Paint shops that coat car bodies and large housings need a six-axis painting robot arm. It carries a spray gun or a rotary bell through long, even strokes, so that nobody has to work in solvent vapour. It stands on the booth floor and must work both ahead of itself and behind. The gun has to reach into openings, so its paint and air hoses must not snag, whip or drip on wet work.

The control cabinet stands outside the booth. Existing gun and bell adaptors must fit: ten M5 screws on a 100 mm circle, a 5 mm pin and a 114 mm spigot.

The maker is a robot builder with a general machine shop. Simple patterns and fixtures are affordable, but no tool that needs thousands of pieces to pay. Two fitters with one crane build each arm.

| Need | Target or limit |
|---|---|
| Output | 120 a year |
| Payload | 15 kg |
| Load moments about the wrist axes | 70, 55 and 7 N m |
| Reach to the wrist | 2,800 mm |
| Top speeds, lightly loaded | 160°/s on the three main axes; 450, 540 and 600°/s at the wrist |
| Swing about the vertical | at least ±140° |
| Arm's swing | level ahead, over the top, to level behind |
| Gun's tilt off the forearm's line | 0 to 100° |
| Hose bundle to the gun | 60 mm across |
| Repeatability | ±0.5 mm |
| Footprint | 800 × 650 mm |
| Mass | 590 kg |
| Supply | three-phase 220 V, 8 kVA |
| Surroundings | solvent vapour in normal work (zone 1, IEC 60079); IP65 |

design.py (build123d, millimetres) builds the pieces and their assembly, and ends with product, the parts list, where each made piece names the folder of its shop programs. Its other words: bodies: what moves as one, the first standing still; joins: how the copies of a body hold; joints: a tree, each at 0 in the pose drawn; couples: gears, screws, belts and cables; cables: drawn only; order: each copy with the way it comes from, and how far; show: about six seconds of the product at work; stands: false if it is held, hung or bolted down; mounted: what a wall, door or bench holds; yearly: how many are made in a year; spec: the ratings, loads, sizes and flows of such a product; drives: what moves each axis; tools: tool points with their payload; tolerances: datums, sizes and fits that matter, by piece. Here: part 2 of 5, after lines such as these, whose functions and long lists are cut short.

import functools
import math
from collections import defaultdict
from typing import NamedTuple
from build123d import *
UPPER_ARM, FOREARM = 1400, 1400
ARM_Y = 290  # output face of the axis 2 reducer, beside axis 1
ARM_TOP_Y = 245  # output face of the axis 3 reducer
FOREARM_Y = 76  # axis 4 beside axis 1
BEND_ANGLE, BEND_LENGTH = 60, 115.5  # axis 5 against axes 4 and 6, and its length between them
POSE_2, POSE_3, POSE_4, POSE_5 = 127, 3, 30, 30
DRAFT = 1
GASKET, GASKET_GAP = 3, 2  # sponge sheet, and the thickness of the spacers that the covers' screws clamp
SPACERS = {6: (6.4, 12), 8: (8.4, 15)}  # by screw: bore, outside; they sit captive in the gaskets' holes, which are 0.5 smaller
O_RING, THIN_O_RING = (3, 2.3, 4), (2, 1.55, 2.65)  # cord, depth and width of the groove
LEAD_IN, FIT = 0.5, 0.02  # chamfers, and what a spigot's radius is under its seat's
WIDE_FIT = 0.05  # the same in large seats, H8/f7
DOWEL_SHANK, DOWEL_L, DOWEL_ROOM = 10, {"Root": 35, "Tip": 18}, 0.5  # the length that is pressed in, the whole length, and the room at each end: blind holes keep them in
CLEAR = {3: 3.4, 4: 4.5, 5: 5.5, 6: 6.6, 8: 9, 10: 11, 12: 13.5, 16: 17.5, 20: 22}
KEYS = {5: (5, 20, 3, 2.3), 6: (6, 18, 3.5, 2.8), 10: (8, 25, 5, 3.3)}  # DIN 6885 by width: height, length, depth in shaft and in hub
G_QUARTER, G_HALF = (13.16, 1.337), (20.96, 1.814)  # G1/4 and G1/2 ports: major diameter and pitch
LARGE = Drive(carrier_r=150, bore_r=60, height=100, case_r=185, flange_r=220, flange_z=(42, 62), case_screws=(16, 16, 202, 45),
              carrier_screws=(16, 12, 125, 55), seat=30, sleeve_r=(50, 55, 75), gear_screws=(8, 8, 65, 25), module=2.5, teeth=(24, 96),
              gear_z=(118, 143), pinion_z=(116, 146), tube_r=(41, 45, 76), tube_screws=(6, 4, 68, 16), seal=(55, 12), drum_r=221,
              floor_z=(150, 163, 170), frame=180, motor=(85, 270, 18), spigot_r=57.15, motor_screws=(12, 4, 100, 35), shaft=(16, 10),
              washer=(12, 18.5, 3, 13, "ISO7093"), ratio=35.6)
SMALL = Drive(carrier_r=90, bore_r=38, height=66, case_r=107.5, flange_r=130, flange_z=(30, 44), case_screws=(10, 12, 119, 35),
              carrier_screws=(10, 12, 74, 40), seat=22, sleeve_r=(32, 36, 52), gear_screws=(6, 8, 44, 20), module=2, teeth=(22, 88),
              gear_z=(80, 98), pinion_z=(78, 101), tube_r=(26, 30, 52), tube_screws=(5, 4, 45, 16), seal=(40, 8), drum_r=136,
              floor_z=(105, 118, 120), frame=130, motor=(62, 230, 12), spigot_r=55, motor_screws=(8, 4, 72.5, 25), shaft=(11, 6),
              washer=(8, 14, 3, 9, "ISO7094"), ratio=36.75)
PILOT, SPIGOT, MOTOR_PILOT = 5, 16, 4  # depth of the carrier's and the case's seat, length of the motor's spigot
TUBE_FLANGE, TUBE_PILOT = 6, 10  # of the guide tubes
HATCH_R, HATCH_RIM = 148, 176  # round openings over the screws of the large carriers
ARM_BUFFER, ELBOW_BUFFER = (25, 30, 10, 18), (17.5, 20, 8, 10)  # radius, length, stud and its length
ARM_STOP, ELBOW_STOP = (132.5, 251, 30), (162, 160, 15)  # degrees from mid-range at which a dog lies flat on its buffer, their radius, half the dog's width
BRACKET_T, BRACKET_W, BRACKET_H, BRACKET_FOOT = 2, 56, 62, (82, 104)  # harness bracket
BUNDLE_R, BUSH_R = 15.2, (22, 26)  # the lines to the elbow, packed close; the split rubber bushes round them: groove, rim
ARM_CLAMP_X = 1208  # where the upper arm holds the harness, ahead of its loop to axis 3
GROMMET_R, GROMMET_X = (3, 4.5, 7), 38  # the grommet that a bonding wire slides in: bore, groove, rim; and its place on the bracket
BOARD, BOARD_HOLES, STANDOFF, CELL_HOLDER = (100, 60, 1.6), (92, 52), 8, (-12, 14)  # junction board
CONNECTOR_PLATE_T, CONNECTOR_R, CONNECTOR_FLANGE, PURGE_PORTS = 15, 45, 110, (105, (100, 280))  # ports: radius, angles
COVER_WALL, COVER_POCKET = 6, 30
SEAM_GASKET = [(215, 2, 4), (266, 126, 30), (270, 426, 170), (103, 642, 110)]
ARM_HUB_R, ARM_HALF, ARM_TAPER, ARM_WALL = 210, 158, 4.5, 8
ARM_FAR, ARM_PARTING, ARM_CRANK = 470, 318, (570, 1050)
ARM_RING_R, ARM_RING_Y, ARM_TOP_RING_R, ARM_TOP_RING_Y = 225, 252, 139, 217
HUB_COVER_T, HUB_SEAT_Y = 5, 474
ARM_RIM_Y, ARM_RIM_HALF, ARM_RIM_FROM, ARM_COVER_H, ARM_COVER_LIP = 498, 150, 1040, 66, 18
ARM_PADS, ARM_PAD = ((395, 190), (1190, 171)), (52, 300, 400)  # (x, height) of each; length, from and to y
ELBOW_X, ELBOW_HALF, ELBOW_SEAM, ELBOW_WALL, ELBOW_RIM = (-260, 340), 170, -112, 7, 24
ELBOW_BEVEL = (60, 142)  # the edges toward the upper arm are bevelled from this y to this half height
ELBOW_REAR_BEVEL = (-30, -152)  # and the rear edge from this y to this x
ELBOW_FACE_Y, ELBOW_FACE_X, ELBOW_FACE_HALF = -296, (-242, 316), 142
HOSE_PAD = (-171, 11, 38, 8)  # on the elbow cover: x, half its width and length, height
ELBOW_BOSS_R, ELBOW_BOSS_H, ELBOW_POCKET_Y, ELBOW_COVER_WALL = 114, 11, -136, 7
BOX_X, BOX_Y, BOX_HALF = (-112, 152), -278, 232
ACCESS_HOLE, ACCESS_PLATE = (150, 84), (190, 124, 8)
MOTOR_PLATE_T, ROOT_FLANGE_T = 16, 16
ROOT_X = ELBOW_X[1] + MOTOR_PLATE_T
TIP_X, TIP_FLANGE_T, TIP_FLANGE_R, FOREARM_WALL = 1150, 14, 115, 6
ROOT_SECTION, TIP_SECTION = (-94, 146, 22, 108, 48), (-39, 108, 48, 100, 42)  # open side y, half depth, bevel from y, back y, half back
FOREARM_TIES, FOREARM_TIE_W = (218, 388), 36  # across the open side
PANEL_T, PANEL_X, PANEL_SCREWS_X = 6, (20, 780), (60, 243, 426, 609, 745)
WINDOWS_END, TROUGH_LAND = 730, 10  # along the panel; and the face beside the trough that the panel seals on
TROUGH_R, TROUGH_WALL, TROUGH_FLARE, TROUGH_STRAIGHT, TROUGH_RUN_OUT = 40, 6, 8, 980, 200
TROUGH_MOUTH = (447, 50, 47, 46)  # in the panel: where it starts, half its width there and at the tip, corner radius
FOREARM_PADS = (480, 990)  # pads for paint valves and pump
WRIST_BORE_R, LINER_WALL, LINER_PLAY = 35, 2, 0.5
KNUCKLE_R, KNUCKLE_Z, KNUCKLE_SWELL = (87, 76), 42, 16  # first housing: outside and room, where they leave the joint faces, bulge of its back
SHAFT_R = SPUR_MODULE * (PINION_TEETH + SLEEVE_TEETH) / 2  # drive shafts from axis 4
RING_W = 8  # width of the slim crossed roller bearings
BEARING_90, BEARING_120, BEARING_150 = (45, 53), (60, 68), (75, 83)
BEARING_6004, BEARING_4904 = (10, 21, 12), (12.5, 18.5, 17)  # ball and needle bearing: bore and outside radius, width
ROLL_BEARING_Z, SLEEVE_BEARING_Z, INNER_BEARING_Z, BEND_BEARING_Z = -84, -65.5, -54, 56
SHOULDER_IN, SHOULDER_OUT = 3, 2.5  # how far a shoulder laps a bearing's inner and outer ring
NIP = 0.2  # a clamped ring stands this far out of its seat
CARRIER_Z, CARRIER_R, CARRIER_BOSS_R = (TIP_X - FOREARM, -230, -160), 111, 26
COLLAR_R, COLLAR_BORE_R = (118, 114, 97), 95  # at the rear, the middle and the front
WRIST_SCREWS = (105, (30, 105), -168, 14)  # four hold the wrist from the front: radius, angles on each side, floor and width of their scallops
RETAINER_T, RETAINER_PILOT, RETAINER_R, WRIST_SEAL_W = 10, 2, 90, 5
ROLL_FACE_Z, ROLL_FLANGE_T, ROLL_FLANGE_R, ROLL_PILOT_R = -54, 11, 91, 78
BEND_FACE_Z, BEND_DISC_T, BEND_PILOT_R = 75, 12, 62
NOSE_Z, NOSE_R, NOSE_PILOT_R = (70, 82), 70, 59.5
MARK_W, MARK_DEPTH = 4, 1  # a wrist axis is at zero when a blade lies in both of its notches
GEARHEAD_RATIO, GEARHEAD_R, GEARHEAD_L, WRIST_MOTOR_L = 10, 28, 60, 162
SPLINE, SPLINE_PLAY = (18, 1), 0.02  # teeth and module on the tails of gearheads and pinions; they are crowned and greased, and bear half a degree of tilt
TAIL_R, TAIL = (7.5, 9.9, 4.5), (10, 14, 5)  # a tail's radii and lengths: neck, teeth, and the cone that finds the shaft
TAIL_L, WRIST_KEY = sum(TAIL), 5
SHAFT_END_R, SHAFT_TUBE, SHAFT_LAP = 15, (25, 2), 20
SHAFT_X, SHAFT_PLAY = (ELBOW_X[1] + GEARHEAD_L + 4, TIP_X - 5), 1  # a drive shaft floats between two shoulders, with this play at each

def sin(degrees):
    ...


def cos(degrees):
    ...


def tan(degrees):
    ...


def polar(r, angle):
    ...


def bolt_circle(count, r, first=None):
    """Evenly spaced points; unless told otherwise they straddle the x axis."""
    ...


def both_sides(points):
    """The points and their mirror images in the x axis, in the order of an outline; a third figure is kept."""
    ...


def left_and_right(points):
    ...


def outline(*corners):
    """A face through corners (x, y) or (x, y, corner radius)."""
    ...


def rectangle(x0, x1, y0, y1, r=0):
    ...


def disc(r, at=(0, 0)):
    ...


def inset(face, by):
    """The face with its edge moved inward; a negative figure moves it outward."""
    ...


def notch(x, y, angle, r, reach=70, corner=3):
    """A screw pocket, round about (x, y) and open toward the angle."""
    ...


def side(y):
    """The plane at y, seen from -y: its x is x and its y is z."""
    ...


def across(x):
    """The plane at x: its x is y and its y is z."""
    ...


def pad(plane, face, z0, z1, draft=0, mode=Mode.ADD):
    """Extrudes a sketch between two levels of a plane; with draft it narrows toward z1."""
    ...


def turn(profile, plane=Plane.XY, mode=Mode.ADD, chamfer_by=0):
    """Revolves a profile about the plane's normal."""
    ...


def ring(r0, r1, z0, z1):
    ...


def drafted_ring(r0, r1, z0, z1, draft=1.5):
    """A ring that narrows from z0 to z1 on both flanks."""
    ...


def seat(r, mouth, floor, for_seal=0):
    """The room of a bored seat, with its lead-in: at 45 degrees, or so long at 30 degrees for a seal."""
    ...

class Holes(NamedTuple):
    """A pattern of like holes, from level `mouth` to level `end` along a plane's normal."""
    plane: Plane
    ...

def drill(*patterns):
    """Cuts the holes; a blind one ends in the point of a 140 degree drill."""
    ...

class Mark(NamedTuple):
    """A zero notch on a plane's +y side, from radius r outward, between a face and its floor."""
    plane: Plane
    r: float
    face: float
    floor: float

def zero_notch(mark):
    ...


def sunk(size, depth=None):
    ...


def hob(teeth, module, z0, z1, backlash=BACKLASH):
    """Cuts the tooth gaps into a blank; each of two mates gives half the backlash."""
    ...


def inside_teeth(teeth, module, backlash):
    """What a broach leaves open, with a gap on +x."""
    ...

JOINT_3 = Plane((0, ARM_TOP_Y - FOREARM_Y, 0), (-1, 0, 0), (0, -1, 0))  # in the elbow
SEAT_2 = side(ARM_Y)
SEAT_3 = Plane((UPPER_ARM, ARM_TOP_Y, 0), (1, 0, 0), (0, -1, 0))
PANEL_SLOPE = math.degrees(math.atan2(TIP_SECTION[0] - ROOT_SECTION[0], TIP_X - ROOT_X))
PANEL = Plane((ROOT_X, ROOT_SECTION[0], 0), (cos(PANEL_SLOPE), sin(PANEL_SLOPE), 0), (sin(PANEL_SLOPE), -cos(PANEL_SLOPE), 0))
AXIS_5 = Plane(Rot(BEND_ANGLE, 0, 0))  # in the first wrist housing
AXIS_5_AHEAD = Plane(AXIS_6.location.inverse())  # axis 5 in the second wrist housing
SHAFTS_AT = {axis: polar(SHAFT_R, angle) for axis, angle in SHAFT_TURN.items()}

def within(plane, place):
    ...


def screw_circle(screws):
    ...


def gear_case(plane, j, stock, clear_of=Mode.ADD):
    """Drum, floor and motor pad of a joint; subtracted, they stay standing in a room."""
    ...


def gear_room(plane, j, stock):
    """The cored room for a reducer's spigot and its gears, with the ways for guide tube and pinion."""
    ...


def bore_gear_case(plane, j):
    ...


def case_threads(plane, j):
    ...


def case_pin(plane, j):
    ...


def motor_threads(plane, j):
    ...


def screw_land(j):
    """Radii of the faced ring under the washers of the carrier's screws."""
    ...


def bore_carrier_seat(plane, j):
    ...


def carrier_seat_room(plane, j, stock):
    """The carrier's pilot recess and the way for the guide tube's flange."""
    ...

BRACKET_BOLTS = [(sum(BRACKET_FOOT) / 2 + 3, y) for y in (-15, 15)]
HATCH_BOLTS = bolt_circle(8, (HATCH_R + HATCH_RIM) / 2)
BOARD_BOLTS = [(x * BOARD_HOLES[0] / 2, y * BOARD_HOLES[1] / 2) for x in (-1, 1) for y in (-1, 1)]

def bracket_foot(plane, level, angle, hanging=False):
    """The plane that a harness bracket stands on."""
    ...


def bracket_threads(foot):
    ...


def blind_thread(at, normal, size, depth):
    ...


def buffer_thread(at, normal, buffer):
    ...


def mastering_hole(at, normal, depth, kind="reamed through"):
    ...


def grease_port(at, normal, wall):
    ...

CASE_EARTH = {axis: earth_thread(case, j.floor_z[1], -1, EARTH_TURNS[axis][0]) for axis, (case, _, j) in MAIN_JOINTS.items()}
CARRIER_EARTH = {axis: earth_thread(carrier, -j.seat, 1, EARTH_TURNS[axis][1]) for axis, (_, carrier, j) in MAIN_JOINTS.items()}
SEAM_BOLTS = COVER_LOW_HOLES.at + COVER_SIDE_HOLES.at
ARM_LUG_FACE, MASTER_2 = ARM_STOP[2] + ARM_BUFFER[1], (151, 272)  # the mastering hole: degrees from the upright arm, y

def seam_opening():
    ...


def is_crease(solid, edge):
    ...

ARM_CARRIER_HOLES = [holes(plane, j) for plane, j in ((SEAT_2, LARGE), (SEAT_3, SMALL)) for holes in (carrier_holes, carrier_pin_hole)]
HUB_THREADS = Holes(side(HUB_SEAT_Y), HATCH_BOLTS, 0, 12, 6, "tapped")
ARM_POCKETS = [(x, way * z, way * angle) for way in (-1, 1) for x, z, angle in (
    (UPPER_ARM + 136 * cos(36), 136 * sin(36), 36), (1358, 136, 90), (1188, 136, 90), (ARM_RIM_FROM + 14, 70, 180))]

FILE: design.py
ARM_BOLTS = [(x, z) for x, z, _ in ARM_POCKETS]
ARM_RIM_THREADS = Holes(side(ARM_RIM_Y), ARM_BOLTS, 0, 16, 8, "tapped")
ARM_COVER_HOLES = Holes(side(ARM_RIM_Y), ARM_BOLTS, -16, -GASKET_GAP, CLEAR[8])
DOG_PAD = 22  # the wall under the buffers' dogs
HUB_TAPER, HUB_FILLET = 150, 5  # the axis 2 seat thins out over this length, and so runs into the arm's side walls, with this blend
ARM_DOG_Y, ARM_DOG_WALL = 190, 12  # the end of the axis 2 dog, and its wall: it is cored from inside the arm
ARM_PAD_BOLTS_Y, ARM_PAD_BOSS_R, CORE_FILLET = (ARM_PAD[1] + 30, ARM_PAD[2] - 20), 8, 3  # the hose pads are hollow behind, with a boss round each thread
ARM_BRACKETS = [bracket_foot(SEAT_2, -LARGE.seat, 180, True), bracket_foot(within(SEAT_3, Pos(ARM_CLAMP_X - UPPER_ARM)), -SMALL.seat, 0, True)]
MASTER_3_Y = 154.5  # in the elbow
ARM_MASTERING = [mastering_hole((ARM_RING_R * cos(MASTER_2[0]), MASTER_2[1], -ARM_RING_R * sin(MASTER_2[0])), (cos(MASTER_2[0]), 0, -sin(MASTER_2[0])), 9),
                 mastering_hole((UPPER_ARM, FOREARM_Y + MASTER_3_Y, -ARM_TOP_RING_R), (0, 0, -1), 9)]
ARM_PAD_THREADS = [blind_thread((x, y, way * (height - (y - ARM_PARTING) * tan(DRAFT))), (0, tan(DRAFT), way), 8, 11)
                   for x, height in ARM_PADS for y in ARM_PAD_BOLTS_Y for way in (-1, 1)]  # for hose clamps


def arm_rim(by=0, tail=0):
    """The outline of the cover at the elbow end."""
    half = ARM_RIM_HALF - by
    return outline(*both_sides([(ARM_RIM_FROM + by + tail, -half, 60 - by / 2), (UPPER_ARM + half, -half, half)]))


@functools.cache
def arm_skin(wall=0):
    hub, half = ARM_HUB_R - wall, ARM_HALF - wall
    waist = (hub - half * cos(ARM_TAPER)) / sin(ARM_TAPER)
    shape = outline(*both_sides([(-hub, -hub * tan(45 + ARM_TAPER / 2), hub), (waist, -half, 5000), (UPPER_ARM + half, -half, half)]))
    low, high = ARM_Y - PILOT + wall, ARM_TOP_Y - PILOT + wall
    crank = outline((-300, low), (ARM_CRANK[0], low, 2000), (ARM_CRANK[1], high, 2000), (1700, high), (1700, ARM_FAR - wall), (-300, ARM_FAR - wall))
    with BuildPart() as skin:
        for y in (ARM_TOP_Y - 20, ARM_FAR + 10):
            pad(side(ARM_PARTING), shape, 0, ARM_PARTING - y, DRAFT)
        pad(Plane.XY, crank, -300, 300, mode=Mode.INTERSECT)
        fillet(faces().sort_by(Axis.Y)[-1].edges(), 24 - wall)
        fillet([e for e in edges() if e.bounding_box().max.Y < ARM_PARTING - 1 and is_crease(skin.part, e)], 30 - wall)
    return skin.part


def arm_dog(wall=0):
    """The section of the axis 2 dog at its root, or that of its hollow."""
    _, r, half = ARM_STOP
    return rectangle(ARM_RING_R + 1 + wall, r + ARM_BUFFER[0] + 2 - wall, wall - half, half - wall, 5)


def arm_dog_room():
    with BuildPart() as room:
        pad(SEAT_2, arm_dog(ARM_DOG_WALL), -DOG_PAD, ARM_Y - ARM_DOG_Y - ARM_DOG_WALL, DRAFT)
        fillet(faces().sort_by(Axis.Y)[0].edges(), CORE_FILLET)
    return room.part


def arm_pad_room(x, height):
    """The hollows behind two hose pads that lie opposite each other."""
    length, y0, y1 = ARM_PAD
    half, floor = length / 2 - ARM_WALL, height - ARM_WALL - (y1 - ARM_PARTING) * tan(DRAFT)
    with BuildSketch() as section:
        add(rectangle(x - half, x + half, y0 + ARM_WALL, y1 - ARM_WALL))
        for y, way in zip(ARM_PAD_BOLTS_Y, (-90, 90)):
            add(notch(x, y, way, ARM_PAD_BOSS_R), mode=Mode.SUBTRACT)
        corners = vertices().group_by(Axis.Y)
        fillet(corners[0] + corners[-1], CORE_FILLET + 1)
    with BuildPart() as room:
        pad(Plane.XY, section.face(), -floor, floor)
        fillet(faces().filter_by(Axis.Z).edges(), CORE_FILLET)
    return room.part


@functools.cache
def arm_body(stock=0):
    with BuildPart() as body:
        add(arm_skin())
        # guard rings over the reducers' flanges
        top, rim = ARM_Y - ARM_PARTING, ARM_Y - ARM_RING_Y
        turn([(ARM_HUB_R - 40, top), (ARM_RING_R, top), (ARM_RING_R - 1.2, rim, 2), (ARM_RING_R - 7.5, rim, 2), (ARM_RING_R - 8.5, PILOT - 1, 5), (ARM_HUB_R - 40, PILOT - 1)], SEAT_2)
        turn(drafted_ring(ARM_TOP_RING_R - 8.5, ARM_TOP_RING_R, 0, ARM_TOP_Y - ARM_TOP_RING_Y), SEAT_3)
        # dogs for the buffers of axes 2 and 3
        (*_, half2), (_, r3, half3) = ARM_STOP, ELBOW_STOP
        pad(SEAT_2, arm_dog(), 0, ARM_Y - ARM_DOG_Y, DRAFT)
        pad(SEAT_2, rectangle(ARM_RING_R - 6, ARM_RING_R + 10, 6 - half2, half2 - 6), 0, rim - 3, DRAFT)
        pad(SEAT_3, rectangle(-r3 - ELBOW_BUFFER[0] - 2, -ARM_TOP_RING_R, -half3, half3, 4), 0, 42, DRAFT)
        pad(SEAT_3, rectangle(-ARM_TOP_RING_R - 8, -ARM_TOP_RING_R + 4, 1 - half3, half3 - 1), 0, ARM_TOP_Y - ARM_TOP_RING_Y - 2, DRAFT)
        length, y0, y1 = ARM_PAD
        for x, height in ARM_PADS:
            for y in (y0, y1):
                pad(side(ARM_PARTING), rectangle(x - length / 2, x + length / 2, -height, height, 7), 0, ARM_PARTING - y, DRAFT)
        turn(drafted_ring(0, HATCH_RIM + 0.5, 10, ARM_FAR - HUB_SEAT_Y - stock), side(ARM_FAR))
        pad(side(ARM_FAR), arm_rim(-0.5), 22, ARM_FAR - ARM_RIM_Y - stock, DRAFT)
    return body.part


@functools.cache
def arm_room(stock=0):
    with BuildPart() as room:
        add(arm_skin(ARM_WALL))
        pad(side(HUB_SEAT_Y), disc(HATCH_RIM + 2), 0, 20, mode=Mode.SUBTRACT)
        pad(side(ARM_RIM_Y), arm_rim(ARM_WALL), 22, ARM_RIM_Y - ARM_FAR + 30)
        pad(side(HUB_SEAT_Y), disc(HATCH_R), -10, 30)
        pad(side(ARM_RIM_Y), arm_rim(28), -10, 30)
        pad(SEAT_2, rectangle(LARGE.carrier_r, ARM_STOP[1] + 45, -55, 55, 20), PILOT, PILOT - DOG_PAD, 20, Mode.SUBTRACT)
        pad(SEAT_3, rectangle(-ELBOW_STOP[1] - 36, -SMALL.carrier_r, -32, 32, 15), PILOT, PILOT - DOG_PAD, 20, Mode.SUBTRACT)
        for x, height in ARM_PADS:
            add(arm_pad_room(x, height))
        for plane, j, reach, taper in ((SEAT_2, LARGE, LARGE.carrier_r + 4, HUB_TAPER), (SEAT_3, SMALL, BRACKET_FOOT[1] + 10, SMALL.seat)):
            turn([(0, PILOT), (reach + taper, PILOT), (reach, -j.seat, 8), (0, -j.seat)], plane, Mode.SUBTRACT)
            if stock:
                turn(ring(*screw_land(j), -j.seat - stock, -j.seat), plane, Mode.SUBTRACT)
            carrier_seat_room(plane, j, stock)
        round_hub = [e for e in edges() if e.length > HUB_TAPER and (e @ 0.5).X < LARGE.carrier_r]
        fillet([e for e in round_hub if ARM_Y + ARM_WALL < (e @ 0.5).Y < ARM_PARTING - HUB_FILLET], HUB_FILLET)
        add(arm_dog_room())
    return room.part


@functools.cache
def make_upper_arm():
    with BuildPart() as arm:
        add(arm_body())
        add(arm_room(), mode=Mode.SUBTRACT)
        bore_carrier_seat(SEAT_2, LARGE)
        bore_carrier_seat(SEAT_3, SMALL)
        drill(*ARM_CARRIER_HOLES, HUB_THREADS, ARM_RIM_THREADS, CARRIER_EARTH[2], CARRIER_EARTH[3], *map(bracket_threads, ARM_BRACKETS), *ARM_MASTERING, *ARM_PAD_THREADS)
    return arm.part


@functools.cache
def arm_cover_skin(wall=0):
    """An upright lip, as high as the screws' seats, runs all round under the slope."""
    with BuildPart() as skin:
        loft([side(ARM_RIM_Y - 4) * arm_rim(wall), side(ARM_RIM_Y + ARM_COVER_LIP - wall / 2) * arm_rim(wall + 0.5),
              side(ARM_RIM_Y + ARM_COVER_H - wall) * arm_rim(10 + wall, 75)], ruled=True)
        fillet(faces().sort_by(Axis.Y)[-1].edges(), 22 - wall)
    return skin.part


@functools.cache
def arm_cover_body(stock=0):
    with BuildPart() as body:
        add(arm_cover_skin())
        for x, z, way in ARM_POCKETS:
            pad(side(ARM_RIM_Y), notch(x, z, way, 12), ARM_COVER_HOLES.mouth, -ARM_COVER_H - 5, -2, Mode.SUBTRACT)
        split(bisect_by=side(ARM_RIM_Y + GASKET_GAP - stock), keep=Keep.BOTTOM)
    return body.part


@functools.cache
def arm_cover_room():
    with BuildPart() as room:
        add(arm_cover_skin(COVER_WALL + 1))
        for x, z, way in ARM_POCKETS:
            pad(side(ARM_RIM_Y), notch(x, z, way, 17), 10, -ARM_COVER_H, -2, Mode.SUBTRACT)
    return room.part


@functools.cache
def make_arm_cover():
    with BuildPart() as cover:
        add(arm_cover_body())
        add(arm_cover_room(), mode=Mode.SUBTRACT)
        drill(ARM_COVER_HOLES)
    return cover.part


# ================================================================ elbow
ELBOW_BACK = ARM_TOP_Y - FOREARM_Y - SMALL.flange_z[1]
DRUM_FOOT = (22, 190)  # the back wall thickens toward the axis 3 drum: its thickness there, and the radius where the taper runs out
ELBOW_POCKETS = [(x, z, way) for x, way in ((ELBOW_X[0] + 14, 180), (ELBOW_X[1] - 14, 0)) for z in (-125, 0, 125)]
ELBOW_BOLTS = [(x, z) for x, z, _ in ELBOW_POCKETS]
ELBOW_RIM_THREADS = Holes(side(ELBOW_SEAM), ELBOW_BOLTS, 0, -18.5, 8, "tapped")
ELBOW_COVER_HOLES = Holes(side(ELBOW_SEAM), ELBOW_BOLTS, ELBOW_SEAM - ELBOW_POCKET_Y, GASKET_GAP, CLEAR[8])
ROOT_BOLTS = both_sides([(-78, 157), (22, 157), (96, 112)])
ROOT_DOWELS = both_sides([(-28, 157)])
ELBOW_FRONT_THREADS = Holes(across(ELBOW_X[1]), ROOT_BOLTS, 0, -21, 10, "tapped")
ELBOW_DOWEL_HOLES = Holes(across(ELBOW_X[1]), ROOT_DOWELS, 0, -DOWEL_SHANK - DOWEL_ROOM, 8, "reamed")
ELBOW_BRACKET = bracket_foot(JOINT_3, SMALL.floor_z[1], 270)
ELBOW_STOP_Y, ELBOW_LUG_END = ELBOW_BACK + 19, 184
ELBOW_LUGS = {way: Plane((0, ELBOW_STOP_Y, 0), (-cos(ELBOW_STOP[0]), 0, way * sin(ELBOW_STOP[0])), (0, 1, 0)) for way in (-1, 1)}  # x along the arm's dog at its stop
ELBOW_LUG_FACE = ELBOW_STOP[2] + ELBOW_BUFFER[1]
ELBOW_BUFFERS = [buffer_thread(lug.from_local_coords((ELBOW_STOP[1], way * ELBOW_LUG_FACE)), lug.z_dir * tan(DRAFT) - lug.y_dir * way, ELBOW_BUFFER) for way, lug in ELBOW_LUGS.items()]
ELBOW_MASTERING = mastering_hole((ELBOW_LUG_END, MASTER_3_Y, 0), (1, 0, 0), ELBOW_LUG_END - ARM_TOP_RING_R - 3)
HOSE_PAD_THREADS = Holes(side(ELBOW_FACE_Y - HOSE_PAD[3]), both_sides([(HOSE_PAD[0], 22)]), 0, -8, 6, "tapped")
ELBOW_BEVEL_ENDS = [Vector(0, ELBOW_BEVEL[0], ELBOW_HALF - (ELBOW_BEVEL[0] - ELBOW_SEAM) * tan(DRAFT)), Vector(0, ELBOW_BACK - 2, ELBOW_BEVEL[1])]
ELBOW_GREASE = grease_port(sum(ELBOW_BEVEL_ENDS, Vector()) / 2, Vector(1, 0, 0).cross(ELBOW_BEVEL_ENDS[1] - ELBOW_BEVEL_ENDS[0]), 32)
BOX_MIDDLE = (sum(BOX_X) / 2, (BOX_Y + ELBOW_SEAM) / 2)
ACCESS = Plane((*BOX_MIDDLE, 2 - BOX_HALF), (1, 0, 0), (0, 0, -1))
ACCESS_BOLTS = left_and_right(both_sides([(ACCESS_PLATE[0] / 2 - 11, ACCESS_PLATE[1] / 2 - 11)]))
ACCESS_THREADS = Holes(ACCESS, ACCESS_BOLTS, 0, -12, 6, "tapped")
VENT_PORT = Holes(Plane.XY, [(BOX_X[1] - 26, BOX_Y + 30)], BOX_HALF - 1.3, BOX_HALF - 14, G_QUARTER[0], "tapped through", fine=G_QUARTER[1])


def elbow_section(wall=0):
    """Across the forearm's axis; it runs on past the seam."""
    start, end = ELBOW_BEVEL_ENDS
    return inset(outline(*both_sides([(ELBOW_SEAM - 30, -ELBOW_HALF - 0.5), (start.Y, -start.Z, 40), (end.Y, -end.Z, 14)])), wall)


def elbow_rear(wall=0):
    """What the bevel at the rear takes away, seen along z."""
    y, x = ELBOW_REAR_BEVEL
    run, rise = x - ELBOW_X[0], ELBOW_BACK - y
    return inset(outline((x - 2 * run, y - rise), (x + run, ELBOW_BACK + rise), (x - 2 * run, ELBOW_BACK + rise)), -wall)


def elbow_rim(by=0):
    return rectangle(ELBOW_X[0] + by, ELBOW_X[1] - by, by - ELBOW_HALF, ELBOW_HALF - by, 14 + by / 2)


@functools.cache
def elbow_body(stock=0):
    rear, front = ELBOW_X
    with BuildPart() as body:
        pad(across(0), elbow_section(), rear - 5, front + 10)
        leaning = Plane((rear, ELBOW_SEAM - 15, 0), polar(1, DRAFT), polar(1, DRAFT - 90))  # leaves the rear face square, to stand the casting on
        pad(leaning, rectangle(0, front - rear + 30, -ELBOW_HALF - 1.3, ELBOW_HALF + 1.3, 16), 0, ELBOW_SEAM - ELBOW_BACK - 15, DRAFT, Mode.INTERSECT)
        split(bisect_by=side(ELBOW_SEAM - stock), keep=Keep.BOTTOM)
        split(bisect_by=across(front + stock), keep=Keep.BOTTOM)
        pad(Plane.XY, elbow_rear(), -200, 200, mode=Mode.SUBTRACT)
        turn(drafted_ring(0, SMALL.drum_r - 3, SMALL.flange_z[1] + 4, SMALL.flange_z[1] - stock), JOINT_3)
        turn_left = 180 - ELBOW_STOP[0]
        lug = outline(*both_sides([(x, ELBOW_LUG_FACE / cos(turn_left) - x * tan(turn_left), 4) for x in (ARM_TOP_RING_R + 5, ELBOW_LUG_END)]))
        pad(side(ELBOW_STOP_Y), lug, 0, -ELBOW_BUFFER[0], DRAFT)
        pad(side(ELBOW_STOP_Y), lug, 0, 24, -DRAFT)
    return body.part


@functools.cache
def elbow_room(stock=0):
    rear, front = ELBOW_X
    with BuildPart() as room:
        pad(across(0), elbow_section(ELBOW_WALL), rear + ELBOW_WALL + 3, front - 28)
        pad(Plane.XY, elbow_rear(ELBOW_WALL), -200, 200, mode=Mode.SUBTRACT)
        split(bisect_by=side(ELBOW_SEAM + 26), keep=Keep.BOTTOM)
        pad(side(ELBOW_SEAM), elbow_rim(ELBOW_RIM + 4), 10, -27)
        pad(across(front), outline(*both_sides([(-80, -135, 25), (45, -135, 40), (106, -55, 25)])), -29, 15)
        gear_case(JOINT_3, SMALL, stock, Mode.SUBTRACT)
        turn([(0, 0), (DRUM_FOOT[1], 0), (SMALL.drum_r - 1, DRUM_FOOT[0]), (0, DRUM_FOOT[0])], side(ELBOW_BEVEL_ENDS[1].Y), Mode.SUBTRACT)
        pad(JOINT_3, disc(36, (SMALL.centres, 0)), SMALL.flange_z[1], SMALL.floor_z[1], mode=Mode.SUBTRACT)
        pad(side(ELBOW_GREASE.plane.origin.Y), rectangle(-10, 10, SMALL.drum_r - 4, ELBOW_HALF), -30, 22, mode=Mode.SUBTRACT)
        gear_room(JOINT_3, SMALL, stock)
    return room.part


@functools.cache
def make_elbow_housing():
    with BuildPart() as housing:
        add(elbow_body())
        add(elbow_room(), mode=Mode.SUBTRACT)
        bore_gear_case(JOINT_3, SMALL)
        drill(case_threads(JOINT_3, SMALL), case_pin(JOINT_3, SMALL), motor_threads(JOINT_3, SMALL), ELBOW_RIM_THREADS, ELBOW_FRONT_THREADS, ELBOW_DOWEL_HOLES,
              bracket_threads(ELBOW_BRACKET), *ELBOW_BUFFERS, ELBOW_GREASE, CASE_EARTH[3], ELBOW_MASTERING)
    return housing.part


@functools.cache
def elbow_cover_skin(wall=0):
    face = rectangle(ELBOW_FACE_X[0] + wall, ELBOW_FACE_X[1] - wall, wall - ELBOW_FACE_HALF, ELBOW_FACE_HALF - wall, 18 - wall)
    rim = rectangle(ELBOW_X[0] + wall, ELBOW_X[1] - wall, wall - ELBOW_HALF, ELBOW_HALF - wall, 16 - wall)
    with BuildPart() as box:
        pad(side(ELBOW_SEAM), rectangle(BOX_X[0] + wall - 2, BOX_X[1] - wall + 2, wall - BOX_HALF - 1, BOX_HALF + 1 - wall, 14 - wall), -4, ELBOW_SEAM - BOX_Y - wall, DRAFT)
        fillet(faces().sort_by(Axis.Y)[0].edges(), 9 - wall)
    with BuildPart() as skin:
        loft([side(ELBOW_SEAM + 4) * rim, side(ELBOW_FACE_Y + wall) * face], ruled=True)
        fillet(faces().sort_by(Axis.Y)[0].edges(), 12 - wall)
        add(box.part)
        turn([(0, -10), (ELBOW_BOSS_R - wall, -10), (ELBOW_BOSS_R - wall - 1, ELBOW_BOSS_H - wall, 3), (0, ELBOW_BOSS_H - wall)], side(ELBOW_FACE_Y))
    return skin.part


def access_pad():
    """The machined pad under the access plate."""
    return rectangle(-ACCESS_PLATE[0] / 2, ACCESS_PLATE[0] / 2, -ACCESS_PLATE[1] / 2, ACCESS_PLATE[1] / 2, 11)


@functools.cache
def elbow_cover_body(stock=0):
    with BuildPart() as body:
        add(elbow_cover_skin())
        x, half_width, half_length, height = HOSE_PAD
        pad(side(ELBOW_FACE_Y), rectangle(x - half_width, x + half_width, -half_length, half_length, 9), -2, height, 3)
        for x, z, way in ELBOW_POCKETS:
            pad(side(ELBOW_SEAM), notch(x, z, way, 10), ELBOW_COVER_HOLES.mouth, 200, -DRAFT, Mode.SUBTRACT)
        split(bisect_by=side(ELBOW_SEAM - GASKET_GAP + stock))
        if stock:
            pad(side(ELBOW_SEAM), rectangle(BOX_X[0] + 14, BOX_X[1] - 14, -BOX_HALF - 3.5, -BOX_HALF + 5), GASKET_GAP - stock, ELBOW_SEAM - BOX_Y - 9, DRAFT)
        else:
            split(bisect_by=ACCESS, keep=Keep.BOTTOM)
    return body.part


@functools.cache
def elbow_cover_room():
    with BuildPart() as room:
        add(elbow_cover_skin(ELBOW_COVER_WALL))
        split(bisect_by=side(ELBOW_SEAM - 12))
        pad(side(ELBOW_SEAM), elbow_rim(ELBOW_RIM + 4), -10, 13)
        for x, z, way in ELBOW_POCKETS:
            pad(side(ELBOW_SEAM), notch(x, z, way, 9.5 + ELBOW_COVER_WALL), 11, 200, -DRAFT, Mode.SUBTRACT)
        pad(ACCESS, inset(access_pad(), -2), 5, -17, mode=Mode.SUBTRACT)
        pad(ACCESS, rectangle(-ACCESS_HOLE[0] / 2, ACCESS_HOLE[0] / 2, -ACCESS_HOLE[1] / 2, ACCESS_HOLE[1] / 2, 12), 15, -18)
        pad(Plane.XY, disc(15, VENT_PORT.at[0]), VENT_PORT.end, BOX_HALF, mode=Mode.SUBTRACT)
    return room.part


@functools.cache
def make_elbow_cover():
    with BuildPart() as cover:
        add(elbow_cover_body())
        add(elbow_cover_room(), mode=Mode.SUBTRACT)
        drill(ELBOW_COVER_HOLES, ACCESS_THREADS, VENT_PORT, HOSE_PAD_THREADS)
    return cover.part


# ================================================================ forearm
ROOT_HOLES = Holes(across(ROOT_X), ROOT_BOLTS, ROOT_FLANGE_T, 0, CLEAR[10])
ROOT_DOWEL_HOLES = Holes(across(ROOT_X), ROOT_DOWELS, 0, DOWEL_L["Root"] - DOWEL_SHANK - MOTOR_PLATE_T + DOWEL_ROOM, 8, "reamed")
TIP_BOLTS = both_sides([(-78, 48)])  # from the rear, beside the panel
WRIST_BOLTS, TIP_BOSS = both_sides([polar(WRIST_SCREWS[0], angle) for angle in WRIST_SCREWS[1]]), (9, 28)  # boss: radius, length
TIP_DOWELS = both_sides([(-45, 85)])
TIP_HOLES = Holes(across(TIP_X), TIP_BOLTS, -TIP_FLANGE_T, 0, CLEAR[8])
TIP_THREADS = Holes(across(TIP_X), WRIST_BOLTS, 0, -20, 8, "tapped")

TIP_DOWEL_HOLES = Holes(across(TIP_X), TIP_DOWELS, 0, DOWEL_SHANK - DOWEL_L["Tip"] - DOWEL_ROOM, 8, "reamed")
TIP_SHAFT_R = 18.5


def forearm_half(along):
    """Half the forearm's depth at its open side, so far along the panel."""
    return ROOT_SECTION[1] - 1.7 + (TIP_SECTION[1] - ROOT_SECTION[1] + 1) * along * cos(PANEL_SLOPE) / (TIP_X - ROOT_X)


PANEL_BOLTS = both_sides([(x, round(forearm_half(x) - 10)) for x in PANEL_SCREWS_X])
PANEL_HOLES = Holes(Plane.XY, PANEL_BOLTS, PANEL_T, 0, CLEAR[6], sink=(12, 3))
PANEL_THREADS = Holes(PANEL, PANEL_BOLTS, 0, -11, 6, "tapped through")
EQUIPMENT_THREADS = Holes(side(ROOT_SECTION[3] + 6), [(x + dx, z) for x in FOREARM_PADS for dx in (-55, 55) for z in (-22, 22)], 0, 20, 8, "tapped through")


def forearm_skin(wall=0):
    def section(y, half, bevel, back, back_half):
        y -= 12
        return inset(outline(*both_sides([(y, -half - y * tan(DRAFT)), (0, -half), (bevel, bevel * tan(DRAFT) - half, 30), (back, -back_half, 25)])), wall)
    with BuildPart() as skin:
        loft([across(ROOT_X) * section(*ROOT_SECTION), across(TIP_X) * section(*TIP_SECTION)], ruled=True)
    return skin.part


def root_outline():
    return outline(*both_sides([(ELBOW_SEAM, -ELBOW_HALF, 8), (ELBOW_BEVEL[0], -ELBOW_HALF + 1, 40), (ELBOW_BACK - 2, -ELBOW_BEVEL[1], 14)]))


def panel_outline(x0, x1, by=0, r=6):
    return outline(*both_sides([(x0, by - forearm_half(x0), r), (x1, by - forearm_half(x1), r)]))


def tip_bosses(mode=Mode.ADD):
    for at in WRIST_BOLTS:
        pad(across(TIP_X), disc(TIP_BOSS[0], at), -TIP_BOSS[1], -1, mode=mode)


@functools.cache
def trough(wall=0):
    """The hose way into the wrist's bore: a U about axis 4 that runs out toward the elbow."""
    r, out = TROUGH_R + wall, -130
    apex = r / sin(TROUGH_FLARE)
    u = across(TROUGH_STRAIGHT) * outline((apex, 0, r), *both_sides([(out, (apex - out) * tan(TROUGH_FLARE))]))
    with BuildPart() as way:
        extrude(u, TIP_X - TIP_FLANGE_T - TROUGH_STRAIGHT, dir=(1, 0, 0))
        revolve(u, Axis((TROUGH_STRAIGHT, TROUGH_R - TROUGH_RUN_OUT, 0), (0, 0, 1)), 80)
    return way.part


def trough_mouth(by=0):
    """The trough's outline on the panel's face, or one so far outside it. It runs on past the panel's end."""
    nose, half, tip_half, corner = TROUGH_MOUTH
    return outline(*both_sides([(nose - by, -half - by, corner + by), (PANEL_X[1] + 10, -tip_half - by)]))


@functools.cache
def forearm_body(stock=0, panel_stock=0):
    with BuildPart() as body:
        add(forearm_skin())
        split(bisect_by=PANEL, keep=Keep.BOTTOM)
        if stock:
            pad(PANEL, panel_outline(PANEL_X[0] + 14, PANEL_X[1] - 26, 0.2, 2), 0, panel_stock, 10)
            pad(across(ROOT_X), inset(root_outline(), 1), 0, -stock)
        pad(across(ROOT_X), root_outline(), 0, ROOT_FLANGE_T)
        turn([(0, stock), (TIP_FLANGE_R, stock), (TIP_FLANGE_R, -TIP_FLANGE_T, 3), (0, -TIP_FLANGE_T)], across(TIP_X))
        tip_bosses()
        for x in FOREARM_PADS:
            pad(side(ROOT_SECTION[3] + 6), rectangle(x - 72, x + 72, -36, 36, 12), 20, 0, 3)
    return body.part


@functools.cache
def forearm_room():
    """The trough is cast in one with the tip flange, so that paint from the hoses has no way to the shafts."""
    with BuildPart() as room:
        add(forearm_skin(FOREARM_WALL))
        split(bisect_by=PANEL.offset(PANEL_THREADS.end), keep=Keep.BOTTOM)
        ends = [PANEL_X[0] + 20, *(x + way * FOREARM_TIE_W / 2 for x in FOREARM_TIES for way in (-1, 1)), WINDOWS_END]
        for x0, x1 in zip(ends[::2], ends[1::2]):  # three windows between two ties
            pad(PANEL, panel_outline(x0, x1, 20, 14), -12, 10)
        pad(PANEL, trough_mouth(TROUGH_LAND), PANEL_THREADS.end, 11, mode=Mode.SUBTRACT)
        add(trough(TROUGH_WALL), mode=Mode.SUBTRACT)
        split(bisect_by=across(TIP_X - TIP_FLANGE_T), keep=Keep.BOTTOM)
        split(bisect_by=across(ROOT_X + ROOT_FLANGE_T))
        tip_bosses(Mode.SUBTRACT)
        for x in FOREARM_PADS:
            pad(side(ROOT_SECTION[3] + 6), rectangle(x - 66, x + 66, -32, 32, 10), 0, 20, mode=Mode.SUBTRACT)
        add(trough().split(PANEL.offset(10), Keep.BOTTOM))
        pad(across(ROOT_X), outline(*both_sides([(-60, -115, 25), (20, -115, 30), (99, -35, 25)])), -15, ROOT_FLANGE_T + 1)
        pad(across(TIP_X), disc(WRIST_BORE_R + 1.5), -TIP_FLANGE_T - 1, 15)
        for at in SHAFTS_AT.values():
            pad(across(TIP_X), disc(TIP_SHAFT_R, at), -TIP_FLANGE_T - 1, 15)
    return room.part


@functools.cache
def make_forearm():
    with BuildPart() as forearm:
        add(forearm_body())
        add(forearm_room(), mode=Mode.SUBTRACT)
        drill(ROOT_HOLES, ROOT_DOWEL_HOLES, TIP_HOLES, TIP_THREADS, TIP_DOWEL_HOLES, PANEL_THREADS, EQUIPMENT_THREADS)
    return forearm.part


@functools.cache
def make_forearm_panel():
    with BuildPart() as panel:
        pad(Plane.XY, panel_outline(*PANEL_X), 0, PANEL_T)
        pad(Plane.XY, trough_mouth(), 0, PANEL_T, mode=Mode.SUBTRACT)
        drill(PANEL_HOLES)
    return panel.part


# ================================================================ wrist housings
BEND_SEAT_Z = BEND_BEARING_Z + RING_W + RETAINER_PILOT - NIP
ROLL_BOLTS, BEND_BOLTS, NOSE_BOLTS = bolt_circle(8, 83.5), bolt_circle(6, 68, 0), bolt_circle(12, 64)
# The bend's retainer has twelve evenly spaced screws. Seven are reached through the second housing's disc; the five that its body covers are turned round
KEY_TURNS = range(180, 361, 30)
BEND_FRONT_BOLTS, BEND_REAR_BOLTS = ([polar(RETAINER_R, angle) for angle in turns] for turns in (KEY_TURNS, range(30, 151, 30)))
ROLL_THREADS = Holes(Plane.XY, ROLL_BOLTS, ROLL_FACE_Z, ROLL_FACE_Z + 11.7, 5, "tapped")
BEND_RETAINER_THREADS = Holes(AXIS_5, BEND_FRONT_BOLTS, BEND_SEAT_Z, BEND_SEAT_Z - 9.5, 4, "tapped")
BEND_REAR_HOLES = Holes(AXIS_5, BEND_REAR_BOLTS, 10, BEND_SEAT_Z, CLEAR[4], sink=sunk(4, 43))
BEND_THREADS = Holes(AXIS_5_AHEAD, BEND_BOLTS, BEND_FACE_Z, BEND_FACE_Z + 10.5, 5, "tapped")
KEY_HOLES = Holes(AXIS_5_AHEAD, [polar(RETAINER_R, angle - POSE_5) for angle in KEY_TURNS], BEND_FACE_Z, BEND_FACE_Z + BEND_DISC_T, 8)
NOSE_THREADS = Holes(Plane.XY, NOSE_BOLTS, NOSE_Z[0], NOSE_Z[0] - 9.7, 4, "tapped")
BEND_BALL_R, BEND_ROOM_R = 66, 58  # of the second housing
WRIST_GREASE = [*(grease_port((way * ROLL_FLANGE_R, -16, -6), (way, 0, 0), 17) for way in (-1, 1)), grease_port((0, 82, -5), (0, cos(17), sin(17)), 17)]
BEND_GREASE = [grease_port((way * (BEND_BALL_R + 3), 0, 8), (way, 0, 0), 12) for way in (-1, 1)]
BEND_HOUSING_MARK = Mark(AXIS_5_AHEAD, COLLAR_R[2] - MARK_DEPTH, BEND_FACE_Z, BEND_FACE_Z + 6)


def knuckle(r):
    """The round of the first housing: it meets both joint faces in circles of radius r, and its back swells between them."""
    half = BEND_ANGLE / 2
    with BuildPart() as body:
        for along, swell in ((-90, -0.3 * KNUCKLE_SWELL), (0, KNUCKLE_SWELL), (90, -0.3 * KNUCKLE_SWELL)):
            with BuildSketch(Plane(Rot(half, 0, 0)).offset(along)):
                with Locations((0, swell / 2 - KNUCKLE_Z * sin(half))):
                    Ellipse(r, r * cos(half) + swell / 2)
        loft()
    return body.part


@functools.cache
def roll_housing_body(stock=0):
    with BuildPart() as body:
        add(knuckle(KNUCKLE_R[0]))
        split(bisect_by=Plane.XY.offset(-40))
        split(bisect_by=AXIS_5.offset(48), keep=Keep.BOTTOM)
        turn([(0, ROLL_FACE_Z - stock), (ROLL_FLANGE_R, ROLL_FACE_Z - stock), (ROLL_FLANGE_R, -36, 6), (0, -33)])
        turn([(0, 43), (COLLAR_R[2], 46, 5), (COLLAR_R[2], BEND_SEAT_Z + stock), (0, BEND_SEAT_Z + stock)], AXIS_5)
        split(bisect_by=Plane.XY.offset(ROLL_FACE_Z - stock))
        for port in WRIST_GREASE:
            turn(drafted_ring(0, 10, -12, 0, 3), port.plane)
    return body.part


@functools.cache
def roll_housing_room(stock=0):
    with BuildPart() as room:
        add(knuckle(KNUCKLE_R[1]))
        split(bisect_by=Plane.XY.offset(-KNUCKLE_Z))
        split(bisect_by=AXIS_5.offset(50), keep=Keep.BOTTOM)
        turn([(0, ROLL_FACE_Z - 10), (ROLL_PILOT_R - stock, ROLL_FACE_Z - 10), (ROLL_PILOT_R - stock, ROLL_FACE_Z + 6), (KNUCKLE_R[1] + 0.5, ROLL_FACE_Z + 6),
              (KNUCKLE_R[1] + 0.5, 1 - KNUCKLE_Z), (0, 1 - KNUCKLE_Z)])
        turn(ring(0, KNUCKLE_R[1] + 0.5, 38, 50), AXIS_5)  # for the driven bevel gear's rim
        turn(ring(0, BEARING_150[1] - SHOULDER_OUT - stock, 49, BEND_SEAT_Z + 10), AXIS_5)
    return room.part


@functools.cache
def make_roll_housing():
    with BuildPart() as housing:
        add(roll_housing_body())
        add(roll_housing_room(), mode=Mode.SUBTRACT)
        turn(seat(ROLL_PILOT_R, ROLL_FACE_Z, ROLL_FACE_Z + 6), mode=Mode.SUBTRACT)
        turn(seat(BEARING_150[1], BEND_SEAT_Z, BEND_BEARING_Z), AXIS_5, Mode.SUBTRACT)
        drill(ROLL_THREADS, BEND_RETAINER_THREADS, BEND_REAR_HOLES, *WRIST_GREASE)
    return housing.part


@functools.cache
def bend_housing_body(stock=0):
    back = BEND_FACE_Z + BEND_DISC_T
    with BuildPart() as body:
        turn([(0, -BEND_BALL_R), (BEND_BALL_R, -BEND_BALL_R, 60), (BEND_BALL_R, NOSE_Z[0] - 19, 6), (NOSE_R, NOSE_Z[0] - 15), (NOSE_R, NOSE_Z[0] + stock), (0, NOSE_Z[0] + stock)])
        split(bisect_by=AXIS_5_AHEAD.offset(BEND_FACE_Z + 7))
        turn([(0, BEND_FACE_Z - stock), (COLLAR_R[2], BEND_FACE_Z - stock), (COLLAR_R[2], back, 2), (76, back, 6), (58, BEND_LENGTH + 8), (0, BEND_LENGTH + 8)], AXIS_5_AHEAD)
        for port in BEND_GREASE:
            turn(drafted_ring(0, 10, -8, 0, 3), port.plane)
    return body.part


@functools.cache
def bend_housing_room(stock=0):
    pilot, r = NOSE_Z[0] - 9, BEND_ROOM_R
    with BuildPart() as room:
        turn([(0, -r - 0.5), (r + 0.5, -r - 0.5, 52), (r + 0.5, 31), (NOSE_PILOT_R + 0.5, 36), (NOSE_PILOT_R + 0.5, pilot), (NOSE_PILOT_R - stock, pilot),
              (NOSE_PILOT_R - stock, NOSE_Z[0] + 10), (0, NOSE_Z[0] + 10)])
        turn([(0, BEND_FACE_Z - 10), (BEND_PILOT_R - stock, BEND_FACE_Z - 10), (BEND_PILOT_R - stock, BEND_FACE_Z + 4), (r, BEND_FACE_Z + 4),
              (r, BEND_LENGTH - 2), (0, BEND_LENGTH - 2)], AXIS_5_AHEAD)
    return room.part


@functools.cache
def make_bend_housing():
    with BuildPart() as housing:
        add(bend_housing_body())
        add(bend_housing_room(), mode=Mode.SUBTRACT)
        turn(seat(BEND_PILOT_R, BEND_FACE_Z, BEND_FACE_Z + 4), AXIS_5_AHEAD, Mode.SUBTRACT)
        turn(seat(NOSE_PILOT_R, NOSE_Z[0], NOSE_Z[0] - 9), mode=Mode.SUBTRACT)
        drill(BEND_THREADS, KEY_HOLES, NOSE_THREADS, *BEND_GREASE)
        zero_notch(BEND_HOUSING_MARK)
    return housing.part


# ================================================================ gears and guide tubes of the main joints
def tip_r(teeth, module):
    return module * (teeth / 2 + 1)


def keyway(r, width, z0, z1):
    pad(Plane.XY, rectangle(0, r + KEYS[width][3], -width / 2, width / 2), z0, z1, mode=Mode.SUBTRACT)


def key_plane(r, width, z):
    """The floor of a key's seat on the +x side of a shaft, with x along the shaft."""
    return Plane((r - KEYS[width][2], 0, z), (0, 0, 1), (1, 0, 0))


def key_seat(plane, width):
    with BuildSketch() as slot:
        SlotOverall(KEYS[width][1], width)
    pad(plane, slot.face(), 0, KEYS[width][0], mode=Mode.SUBTRACT)


def gear_holes(j):
    size = j.gear_screws[0]
    return Holes(Plane.XY, screw_circle(j.gear_screws), j.gear_z[1] - size - 3, j.gear_z[0], CLEAR[size])


def centre_gear_blank(j):
    tip, web, (back, front) = tip_r(j.teeth[1], j.module), gear_holes(j).mouth, j.gear_z
    rim = tip - 7 * j.module
    return [(j.sleeve_r[1], back), (tip, back), (tip, front), (rim, front), (rim - 5, web), (j.sleeve_r[1], web)]


@functools.cache
def make_centre_gear(j):
    with BuildPart() as gear:
        turn(centre_gear_blank(j), chamfer_by=LEAD_IN)
        drill(gear_holes(j))
        hob(j.teeth[1], j.module, *j.gear_z)
    return gear.part


def motor_pinion_blank(j):
    return ring(j.shaft[0], tip_r(j.teeth[0], j.module), *j.pinion_z)


@functools.cache
def make_motor_pinion(j):
    with BuildPart() as pinion:
        turn(motor_pinion_blank(j), chamfer_by=LEAD_IN)
        keyway(*j.shaft, *j.pinion_z)
        hob(j.teeth[0], j.module, *j.pinion_z)
    return pinion.part


def tube_holes(j):
    return Holes(Plane.XY, screw_circle(j.tube_screws), -TUBE_FLANGE, 0, CLEAR[j.tube_screws[0]])


def guide_tube_profile(j):
    (bore, outside, flange), pilot, end = j.tube_r, j.bore_r - WIDE_FIT, j.floor_z[2] + 3
    return [(bore, -TUBE_FLANGE, 3), (flange, -TUBE_FLANGE), (flange, 0), (pilot, 0), (pilot, TUBE_PILOT), (outside, TUBE_PILOT), (outside, end - 2), (outside - 1, end), (bore, end, 2)]


TUBE_GROOVE_Z = ((TUBE_PILOT - THIN_O_RING[2]) / 2, (TUBE_PILOT + THIN_O_RING[2]) / 2)


@functools.cache
def make_guide_tube(j):
    with BuildPart() as tube:
        turn(guide_tube_profile(j), chamfer_by=LEAD_IN)
        turn(ring(j.bore_r - THIN_O_RING[1], j.bore_r, *TUBE_GROOVE_Z), mode=Mode.SUBTRACT)
        drill(tube_holes(j))
    return tube.part


# ================================================================ plates, gaskets, bracket and board
HUB_COVER_HOLES = Holes(Plane.XY, HATCH_BOLTS, HUB_COVER_T, 0, CLEAR[6])
CONNECTOR_PLATE_HOLES = Holes(Plane.XY, HATCH_BOLTS, 0, CONNECTOR_PLATE_T, CLEAR[6], sink=sunk(6, 2))
CONNECTOR_THREADS = Holes(Plane.XY, bolt_circle(4, 63), 0, 10.5, 6, "tapped")
PURGE_THREADS = [Holes(Plane.XY, [polar(PURGE_PORTS[0], angle)], 0, CONNECTOR_PLATE_T, d, "tapped through", fine=pitch)
                 for angle, (d, pitch) in zip(PURGE_PORTS[1], (G_QUARTER, G_HALF))]  # switch and valve hang under the plate, with their ports open to the purged room
ACCESS_PLATE_HOLES = Holes(Plane.XY, ACCESS_BOLTS, ACCESS_PLATE[2], 0, CLEAR[6])
ACCESS_BOARD_THREADS = Holes(Plane.XY, BOARD_BOLTS, 0, 5, 3, "tapped")
DRAIN_PORT = Holes(Plane.XY, [(0, 0)], ACCESS_PLATE[2], 0, G_QUARTER[0], "tapped through", fine=G_QUARTER[1])  # lets condensate out of the elbow
BRACKET_HOLES = Holes(Plane.XY, BRACKET_BOLTS, BRACKET_T, 0, CLEAR[5])
BOARD_SCREW_HOLES = Holes(Plane.XY, BOARD_BOLTS, BOARD[2], 0, 3.2)
HOLDER_PEG_HOLES = Holes(Plane.XY, [(CELL_HOLDER[0] + x, CELL_HOLDER[1] + y) for x, y in ((2.75, 6), (49.25, -6))], BOARD[2], 0, 2.65)  # Keystone 2460
WRIST_MOTOR_BOLTS = bolt_circle(4, 35)
MOTOR_PLATE_HOLES = Holes(Plane.XY, ROOT_BOLTS, MOTOR_PLATE_T, 0, CLEAR[10])
MOTOR_PLATE_DOWELS = Holes(Plane.XY, ROOT_DOWELS, 0, MOTOR_PLATE_T, 8, "reamed through")
MOTOR_PLATE_THREADS = Holes(Plane.XY, [(x + dx, y + dy) for x, y in SHAFTS_AT.values() for dx, dy in WRIST_MOTOR_BOLTS], 0, MOTOR_PLATE_T, 5, "tapped through")


@functools.cache
def make_hub_cover():
    with BuildPart() as cover:
        pad(Plane.XY, disc(HATCH_RIM), 0, HUB_COVER_T)
        drill(HUB_COVER_HOLES)
    return cover.part


@functools.cache
def make_connector_plate():
    with BuildPart() as plate:
        turn(ring(CONNECTOR_R, HATCH_RIM, 0, CONNECTOR_PLATE_T))
        drill(CONNECTOR_PLATE_HOLES, CONNECTOR_THREADS, *PURGE_THREADS)
    return plate.part


@functools.cache
def make_access_plate():
    with BuildPart() as plate:
        pad(Plane.XY, access_pad(), 0, ACCESS_PLATE[2])
        drill(ACCESS_PLATE_HOLES, ACCESS_BOARD_THREADS, DRAIN_PORT)
    return plate.part


@functools.cache
def make_motor_plate():
    """It carries the wrist's gearmotors and shuts the purged elbow off from the forearm."""
    with BuildPart() as plate:
        pad(Plane.XY, root_outline(), 0, MOTOR_PLATE_T)
        for at in SHAFTS_AT.values():
            turn(seat(GEARHEAD_R, 0, MOTOR_PLATE_T), Plane(Pos(*at)), Mode.SUBTRACT)
        drill(MOTOR_PLATE_HOLES, MOTOR_PLATE_DOWELS, MOTOR_PLATE_THREADS)
    return plate.part


def gasket(outside, opening, bolts, size):
    with BuildPart() as sheet:
        pad(Plane.XY, outside, 0, GASKET)
        pad(Plane.XY, opening, 0, GASKET, mode=Mode.SUBTRACT)
        drill(Holes(Plane.XY, bolts, 0, GASKET, SPACERS[size][1] - 0.5))
    return sheet.part


@functools.cache
def make_hatch_gasket():
    return gasket(disc(HATCH_RIM), disc(HATCH_R), HATCH_BOLTS, 6)


@functools.cache
def make_shoulder_gasket():
    return gasket(outline(*left_and_right(SEAM_GASKET)), seam_opening(), SEAM_BOLTS, 8)


@functools.cache
def make_arm_gasket():
    return gasket(arm_rim(1), arm_rim(28), ARM_BOLTS, 8)


@functools.cache
def make_elbow_gasket():
    return gasket(elbow_rim(1), elbow_rim(ELBOW_RIM + 4), ELBOW_BOLTS, 8)


@functools.cache
def make_access_gasket():
    return gasket(access_pad(), rectangle(-ACCESS_HOLE[0] / 2, ACCESS_HOLE[0] / 2, -ACCESS_HOLE[1] / 2, ACCESS_HOLE[1] / 2, 12), ACCESS_BOLTS, 6)


@functools.cache
def make_harness_bracket():
    """A Z of sheet that holds the harness over the mouth of a guide tube."""
    t, half, (web, toe) = BRACKET_T, BRACKET_W / 2, BRACKET_FOOT
    with BuildPart() as bracket:
        pad(side(0), outline((toe, 0), (toe, t), (web + t, t, t), (web + t, BRACKET_H, 2 * t), (0, BRACKET_H), (0, BRACKET_H - t), (web, BRACKET_H - t, t), (web, 0, 2 * t)), -half, half)
        pad(Plane.XY, disc(half), BRACKET_H - t, BRACKET_H)
        for hole in (disc(BUSH_R[0]), disc(GROMMET_R[1], (GROMMET_X, 0))):
            pad(Plane.XY, hole, BRACKET_H - t, BRACKET_H, mode=Mode.SUBTRACT)
        drill(BRACKET_HOLES)
    return bracket.part


@functools.cache
def make_junction_board():
    length, width, thickness = BOARD
    with BuildPart() as board:
        pad(Plane.XY, rectangle(-length / 2, length / 2, -width / 2, width / 2, 3), 0, thickness)
        drill(BOARD_SCREW_HOLES, HOLDER_PEG_HOLES)
    return board.part


# ================================================================ drive shafts
# The ends are welded on in a fixture, and each shaft is then straightened to 0.3 of runout
SHAFT_END_L, SPLINE_BORE_R, SOCKET_R = TAIL_L + SHAFT_LAP, SPLINE[1] * (SPLINE[0] / 2 - 0.9), SHAFT_TUBE[0] / 2 + 0.05
SHAFT_TUBE_L = SHAFT_X[1] - SHAFT_X[0] - 2 * TAIL_L
SHAFT_END = [(SPLINE_BORE_R, 0), (SHAFT_END_R, 0), (SHAFT_END_R, SHAFT_END_L), (SOCKET_R, SHAFT_END_L), (SOCKET_R, TAIL_L), (SPLINE_BORE_R, TAIL_L)]


def tail(shoulder, way):
    """The profile of a splined tail from its shoulder to the axis."""
    (neck, teeth, tip), (start, end, point) = TAIL_R, (shoulder + way * sum(TAIL[:k]) for k in (1, 2, 3))
    return [(neck, shoulder), (neck, start), (teeth, start), (teeth, end), (tip, point), (0, point)]


@functools.cache
def make_shaft_tube():
    outside, wall = SHAFT_TUBE
    with BuildPart() as tube:
        turn(ring(outside / 2 - wall, outside / 2, 0, SHAFT_TUBE_L))
    return tube.part


@functools.cache
def make_shaft_end():
    with BuildPart() as end:
        turn(SHAFT_END, chamfer_by=LEAD_IN)
        pad(Plane.XY, inside_teeth(*SPLINE, SPLINE_PLAY), 0, TAIL_L, mode=Mode.SUBTRACT)
    return end.part


# ================================================================ wrist: the fixed part and its pinions
TAIL_Z = SHAFT_X[1] - FOREARM + SHAFT_PLAY  # the pinions' shoulders
SPLINE_Z = (TAIL_Z - TAIL_L, TAIL_Z - TAIL[0])
CIRCLIP = (9.5, 1.2, 1.3)  # DIN 471 for 20: groove radius, thickness, groove width
JOURNAL_R, NEEDLE_JOURNAL_R, PINION_NECK_R = BEARING_6004[0] + 0.006, BEARING_4904[0] - 0.005, 11.5  # k6, h5
CENTRE_HOLE = 3.5  # depth, at 60 degrees
LINER_R, LINER_FLANGE, KNUCKLE_END = WRIST_BORE_R + LINER_WALL, (42, 3), 56  # a knuckle liner ends so far from where its axes meet
LINER_ROOM, LINER_END = LINER_R + LINER_PLAY, -KNUCKLE_END - 3 * LINER_PLAY
LINER_LEAD, LINER_LEAD_ANGLE, LINER_LEAD_ROUND = 2, 20, 0.5  # the cone over which a liner enters its seal: length, degrees, radius of its edges
LINER_NOSE_R = LINER_R - LINER_LEAD * tan(LINER_LEAD_ANGLE)
# The roll's and the bend's pinion overhang far, and their front bearings take 5.7 and 5.0 kN at peak torque: these are needle bearings.
FRONT_BEARINGS, CARRIER_BORE_R = {4: BEARING_4904, 5: BEARING_4904, 6: BEARING_6004}, 17
COLLAR_FRONT = ROLL_BEARING_Z + RING_W + RETAINER_PILOT - NIP
COLLAR_BOLTS = bolt_circle(8, 103, 0)
ROLL_RETAINER_BOLTS = bolt_circle(12, RETAINER_R)
CARRIER_HOLES = Holes(Plane.XY, COLLAR_BOLTS, CARRIER_Z[0], CARRIER_Z[1], CLEAR[6], sink=sunk(6))
CARRIER_WRIST_HOLES = Holes(Plane.XY, WRIST_BOLTS, CARRIER_Z[0], CARRIER_Z[1], CLEAR[8])
CARRIER_THREADS = Holes(Plane.XY, TIP_BOLTS, CARRIER_Z[0], CARRIER_Z[1], 8, "tapped through")
CARRIER_DOWELS = Holes(Plane.XY, TIP_DOWELS, CARRIER_Z[0], CARRIER_Z[0] + DOWEL_SHANK + DOWEL_ROOM, 8, "reamed")
COLLAR_REAR_THREADS = Holes(Plane.XY, COLLAR_BOLTS, CARRIER_Z[1], CARRIER_Z[1] + 13.5, 6, "tapped")
COLLAR_FRONT_THREADS = Holes(Plane.XY, ROLL_RETAINER_BOLTS, COLLAR_FRONT, COLLAR_FRONT - 9.7, 4, "tapped")
COLLAR_HOLES = Holes(Plane.XY, WRIST_BOLTS, WRIST_SCREWS[2], CARRIER_Z[1], CLEAR[8])
CARRIER_BLANK = [(LINER_FLANGE[0] + 0.2, CARRIER_Z[0]), (CARRIER_R - WIDE_FIT, CARRIER_Z[0]), (CARRIER_R - WIDE_FIT, CARRIER_Z[1]), (SHAFT_R + CARRIER_BOSS_R + 1, CARRIER_Z[1]),
                 (SHAFT_R + CARRIER_BOSS_R + 1, CARRIER_Z[2]), (LINER_R + WIDE_FIT, CARRIER_Z[2]), (LINER_R + WIDE_FIT, CARRIER_Z[0] + LINER_FLANGE[1]),
                 (LINER_FLANGE[0] + 0.2, CARRIER_Z[0] + LINER_FLANGE[1])]
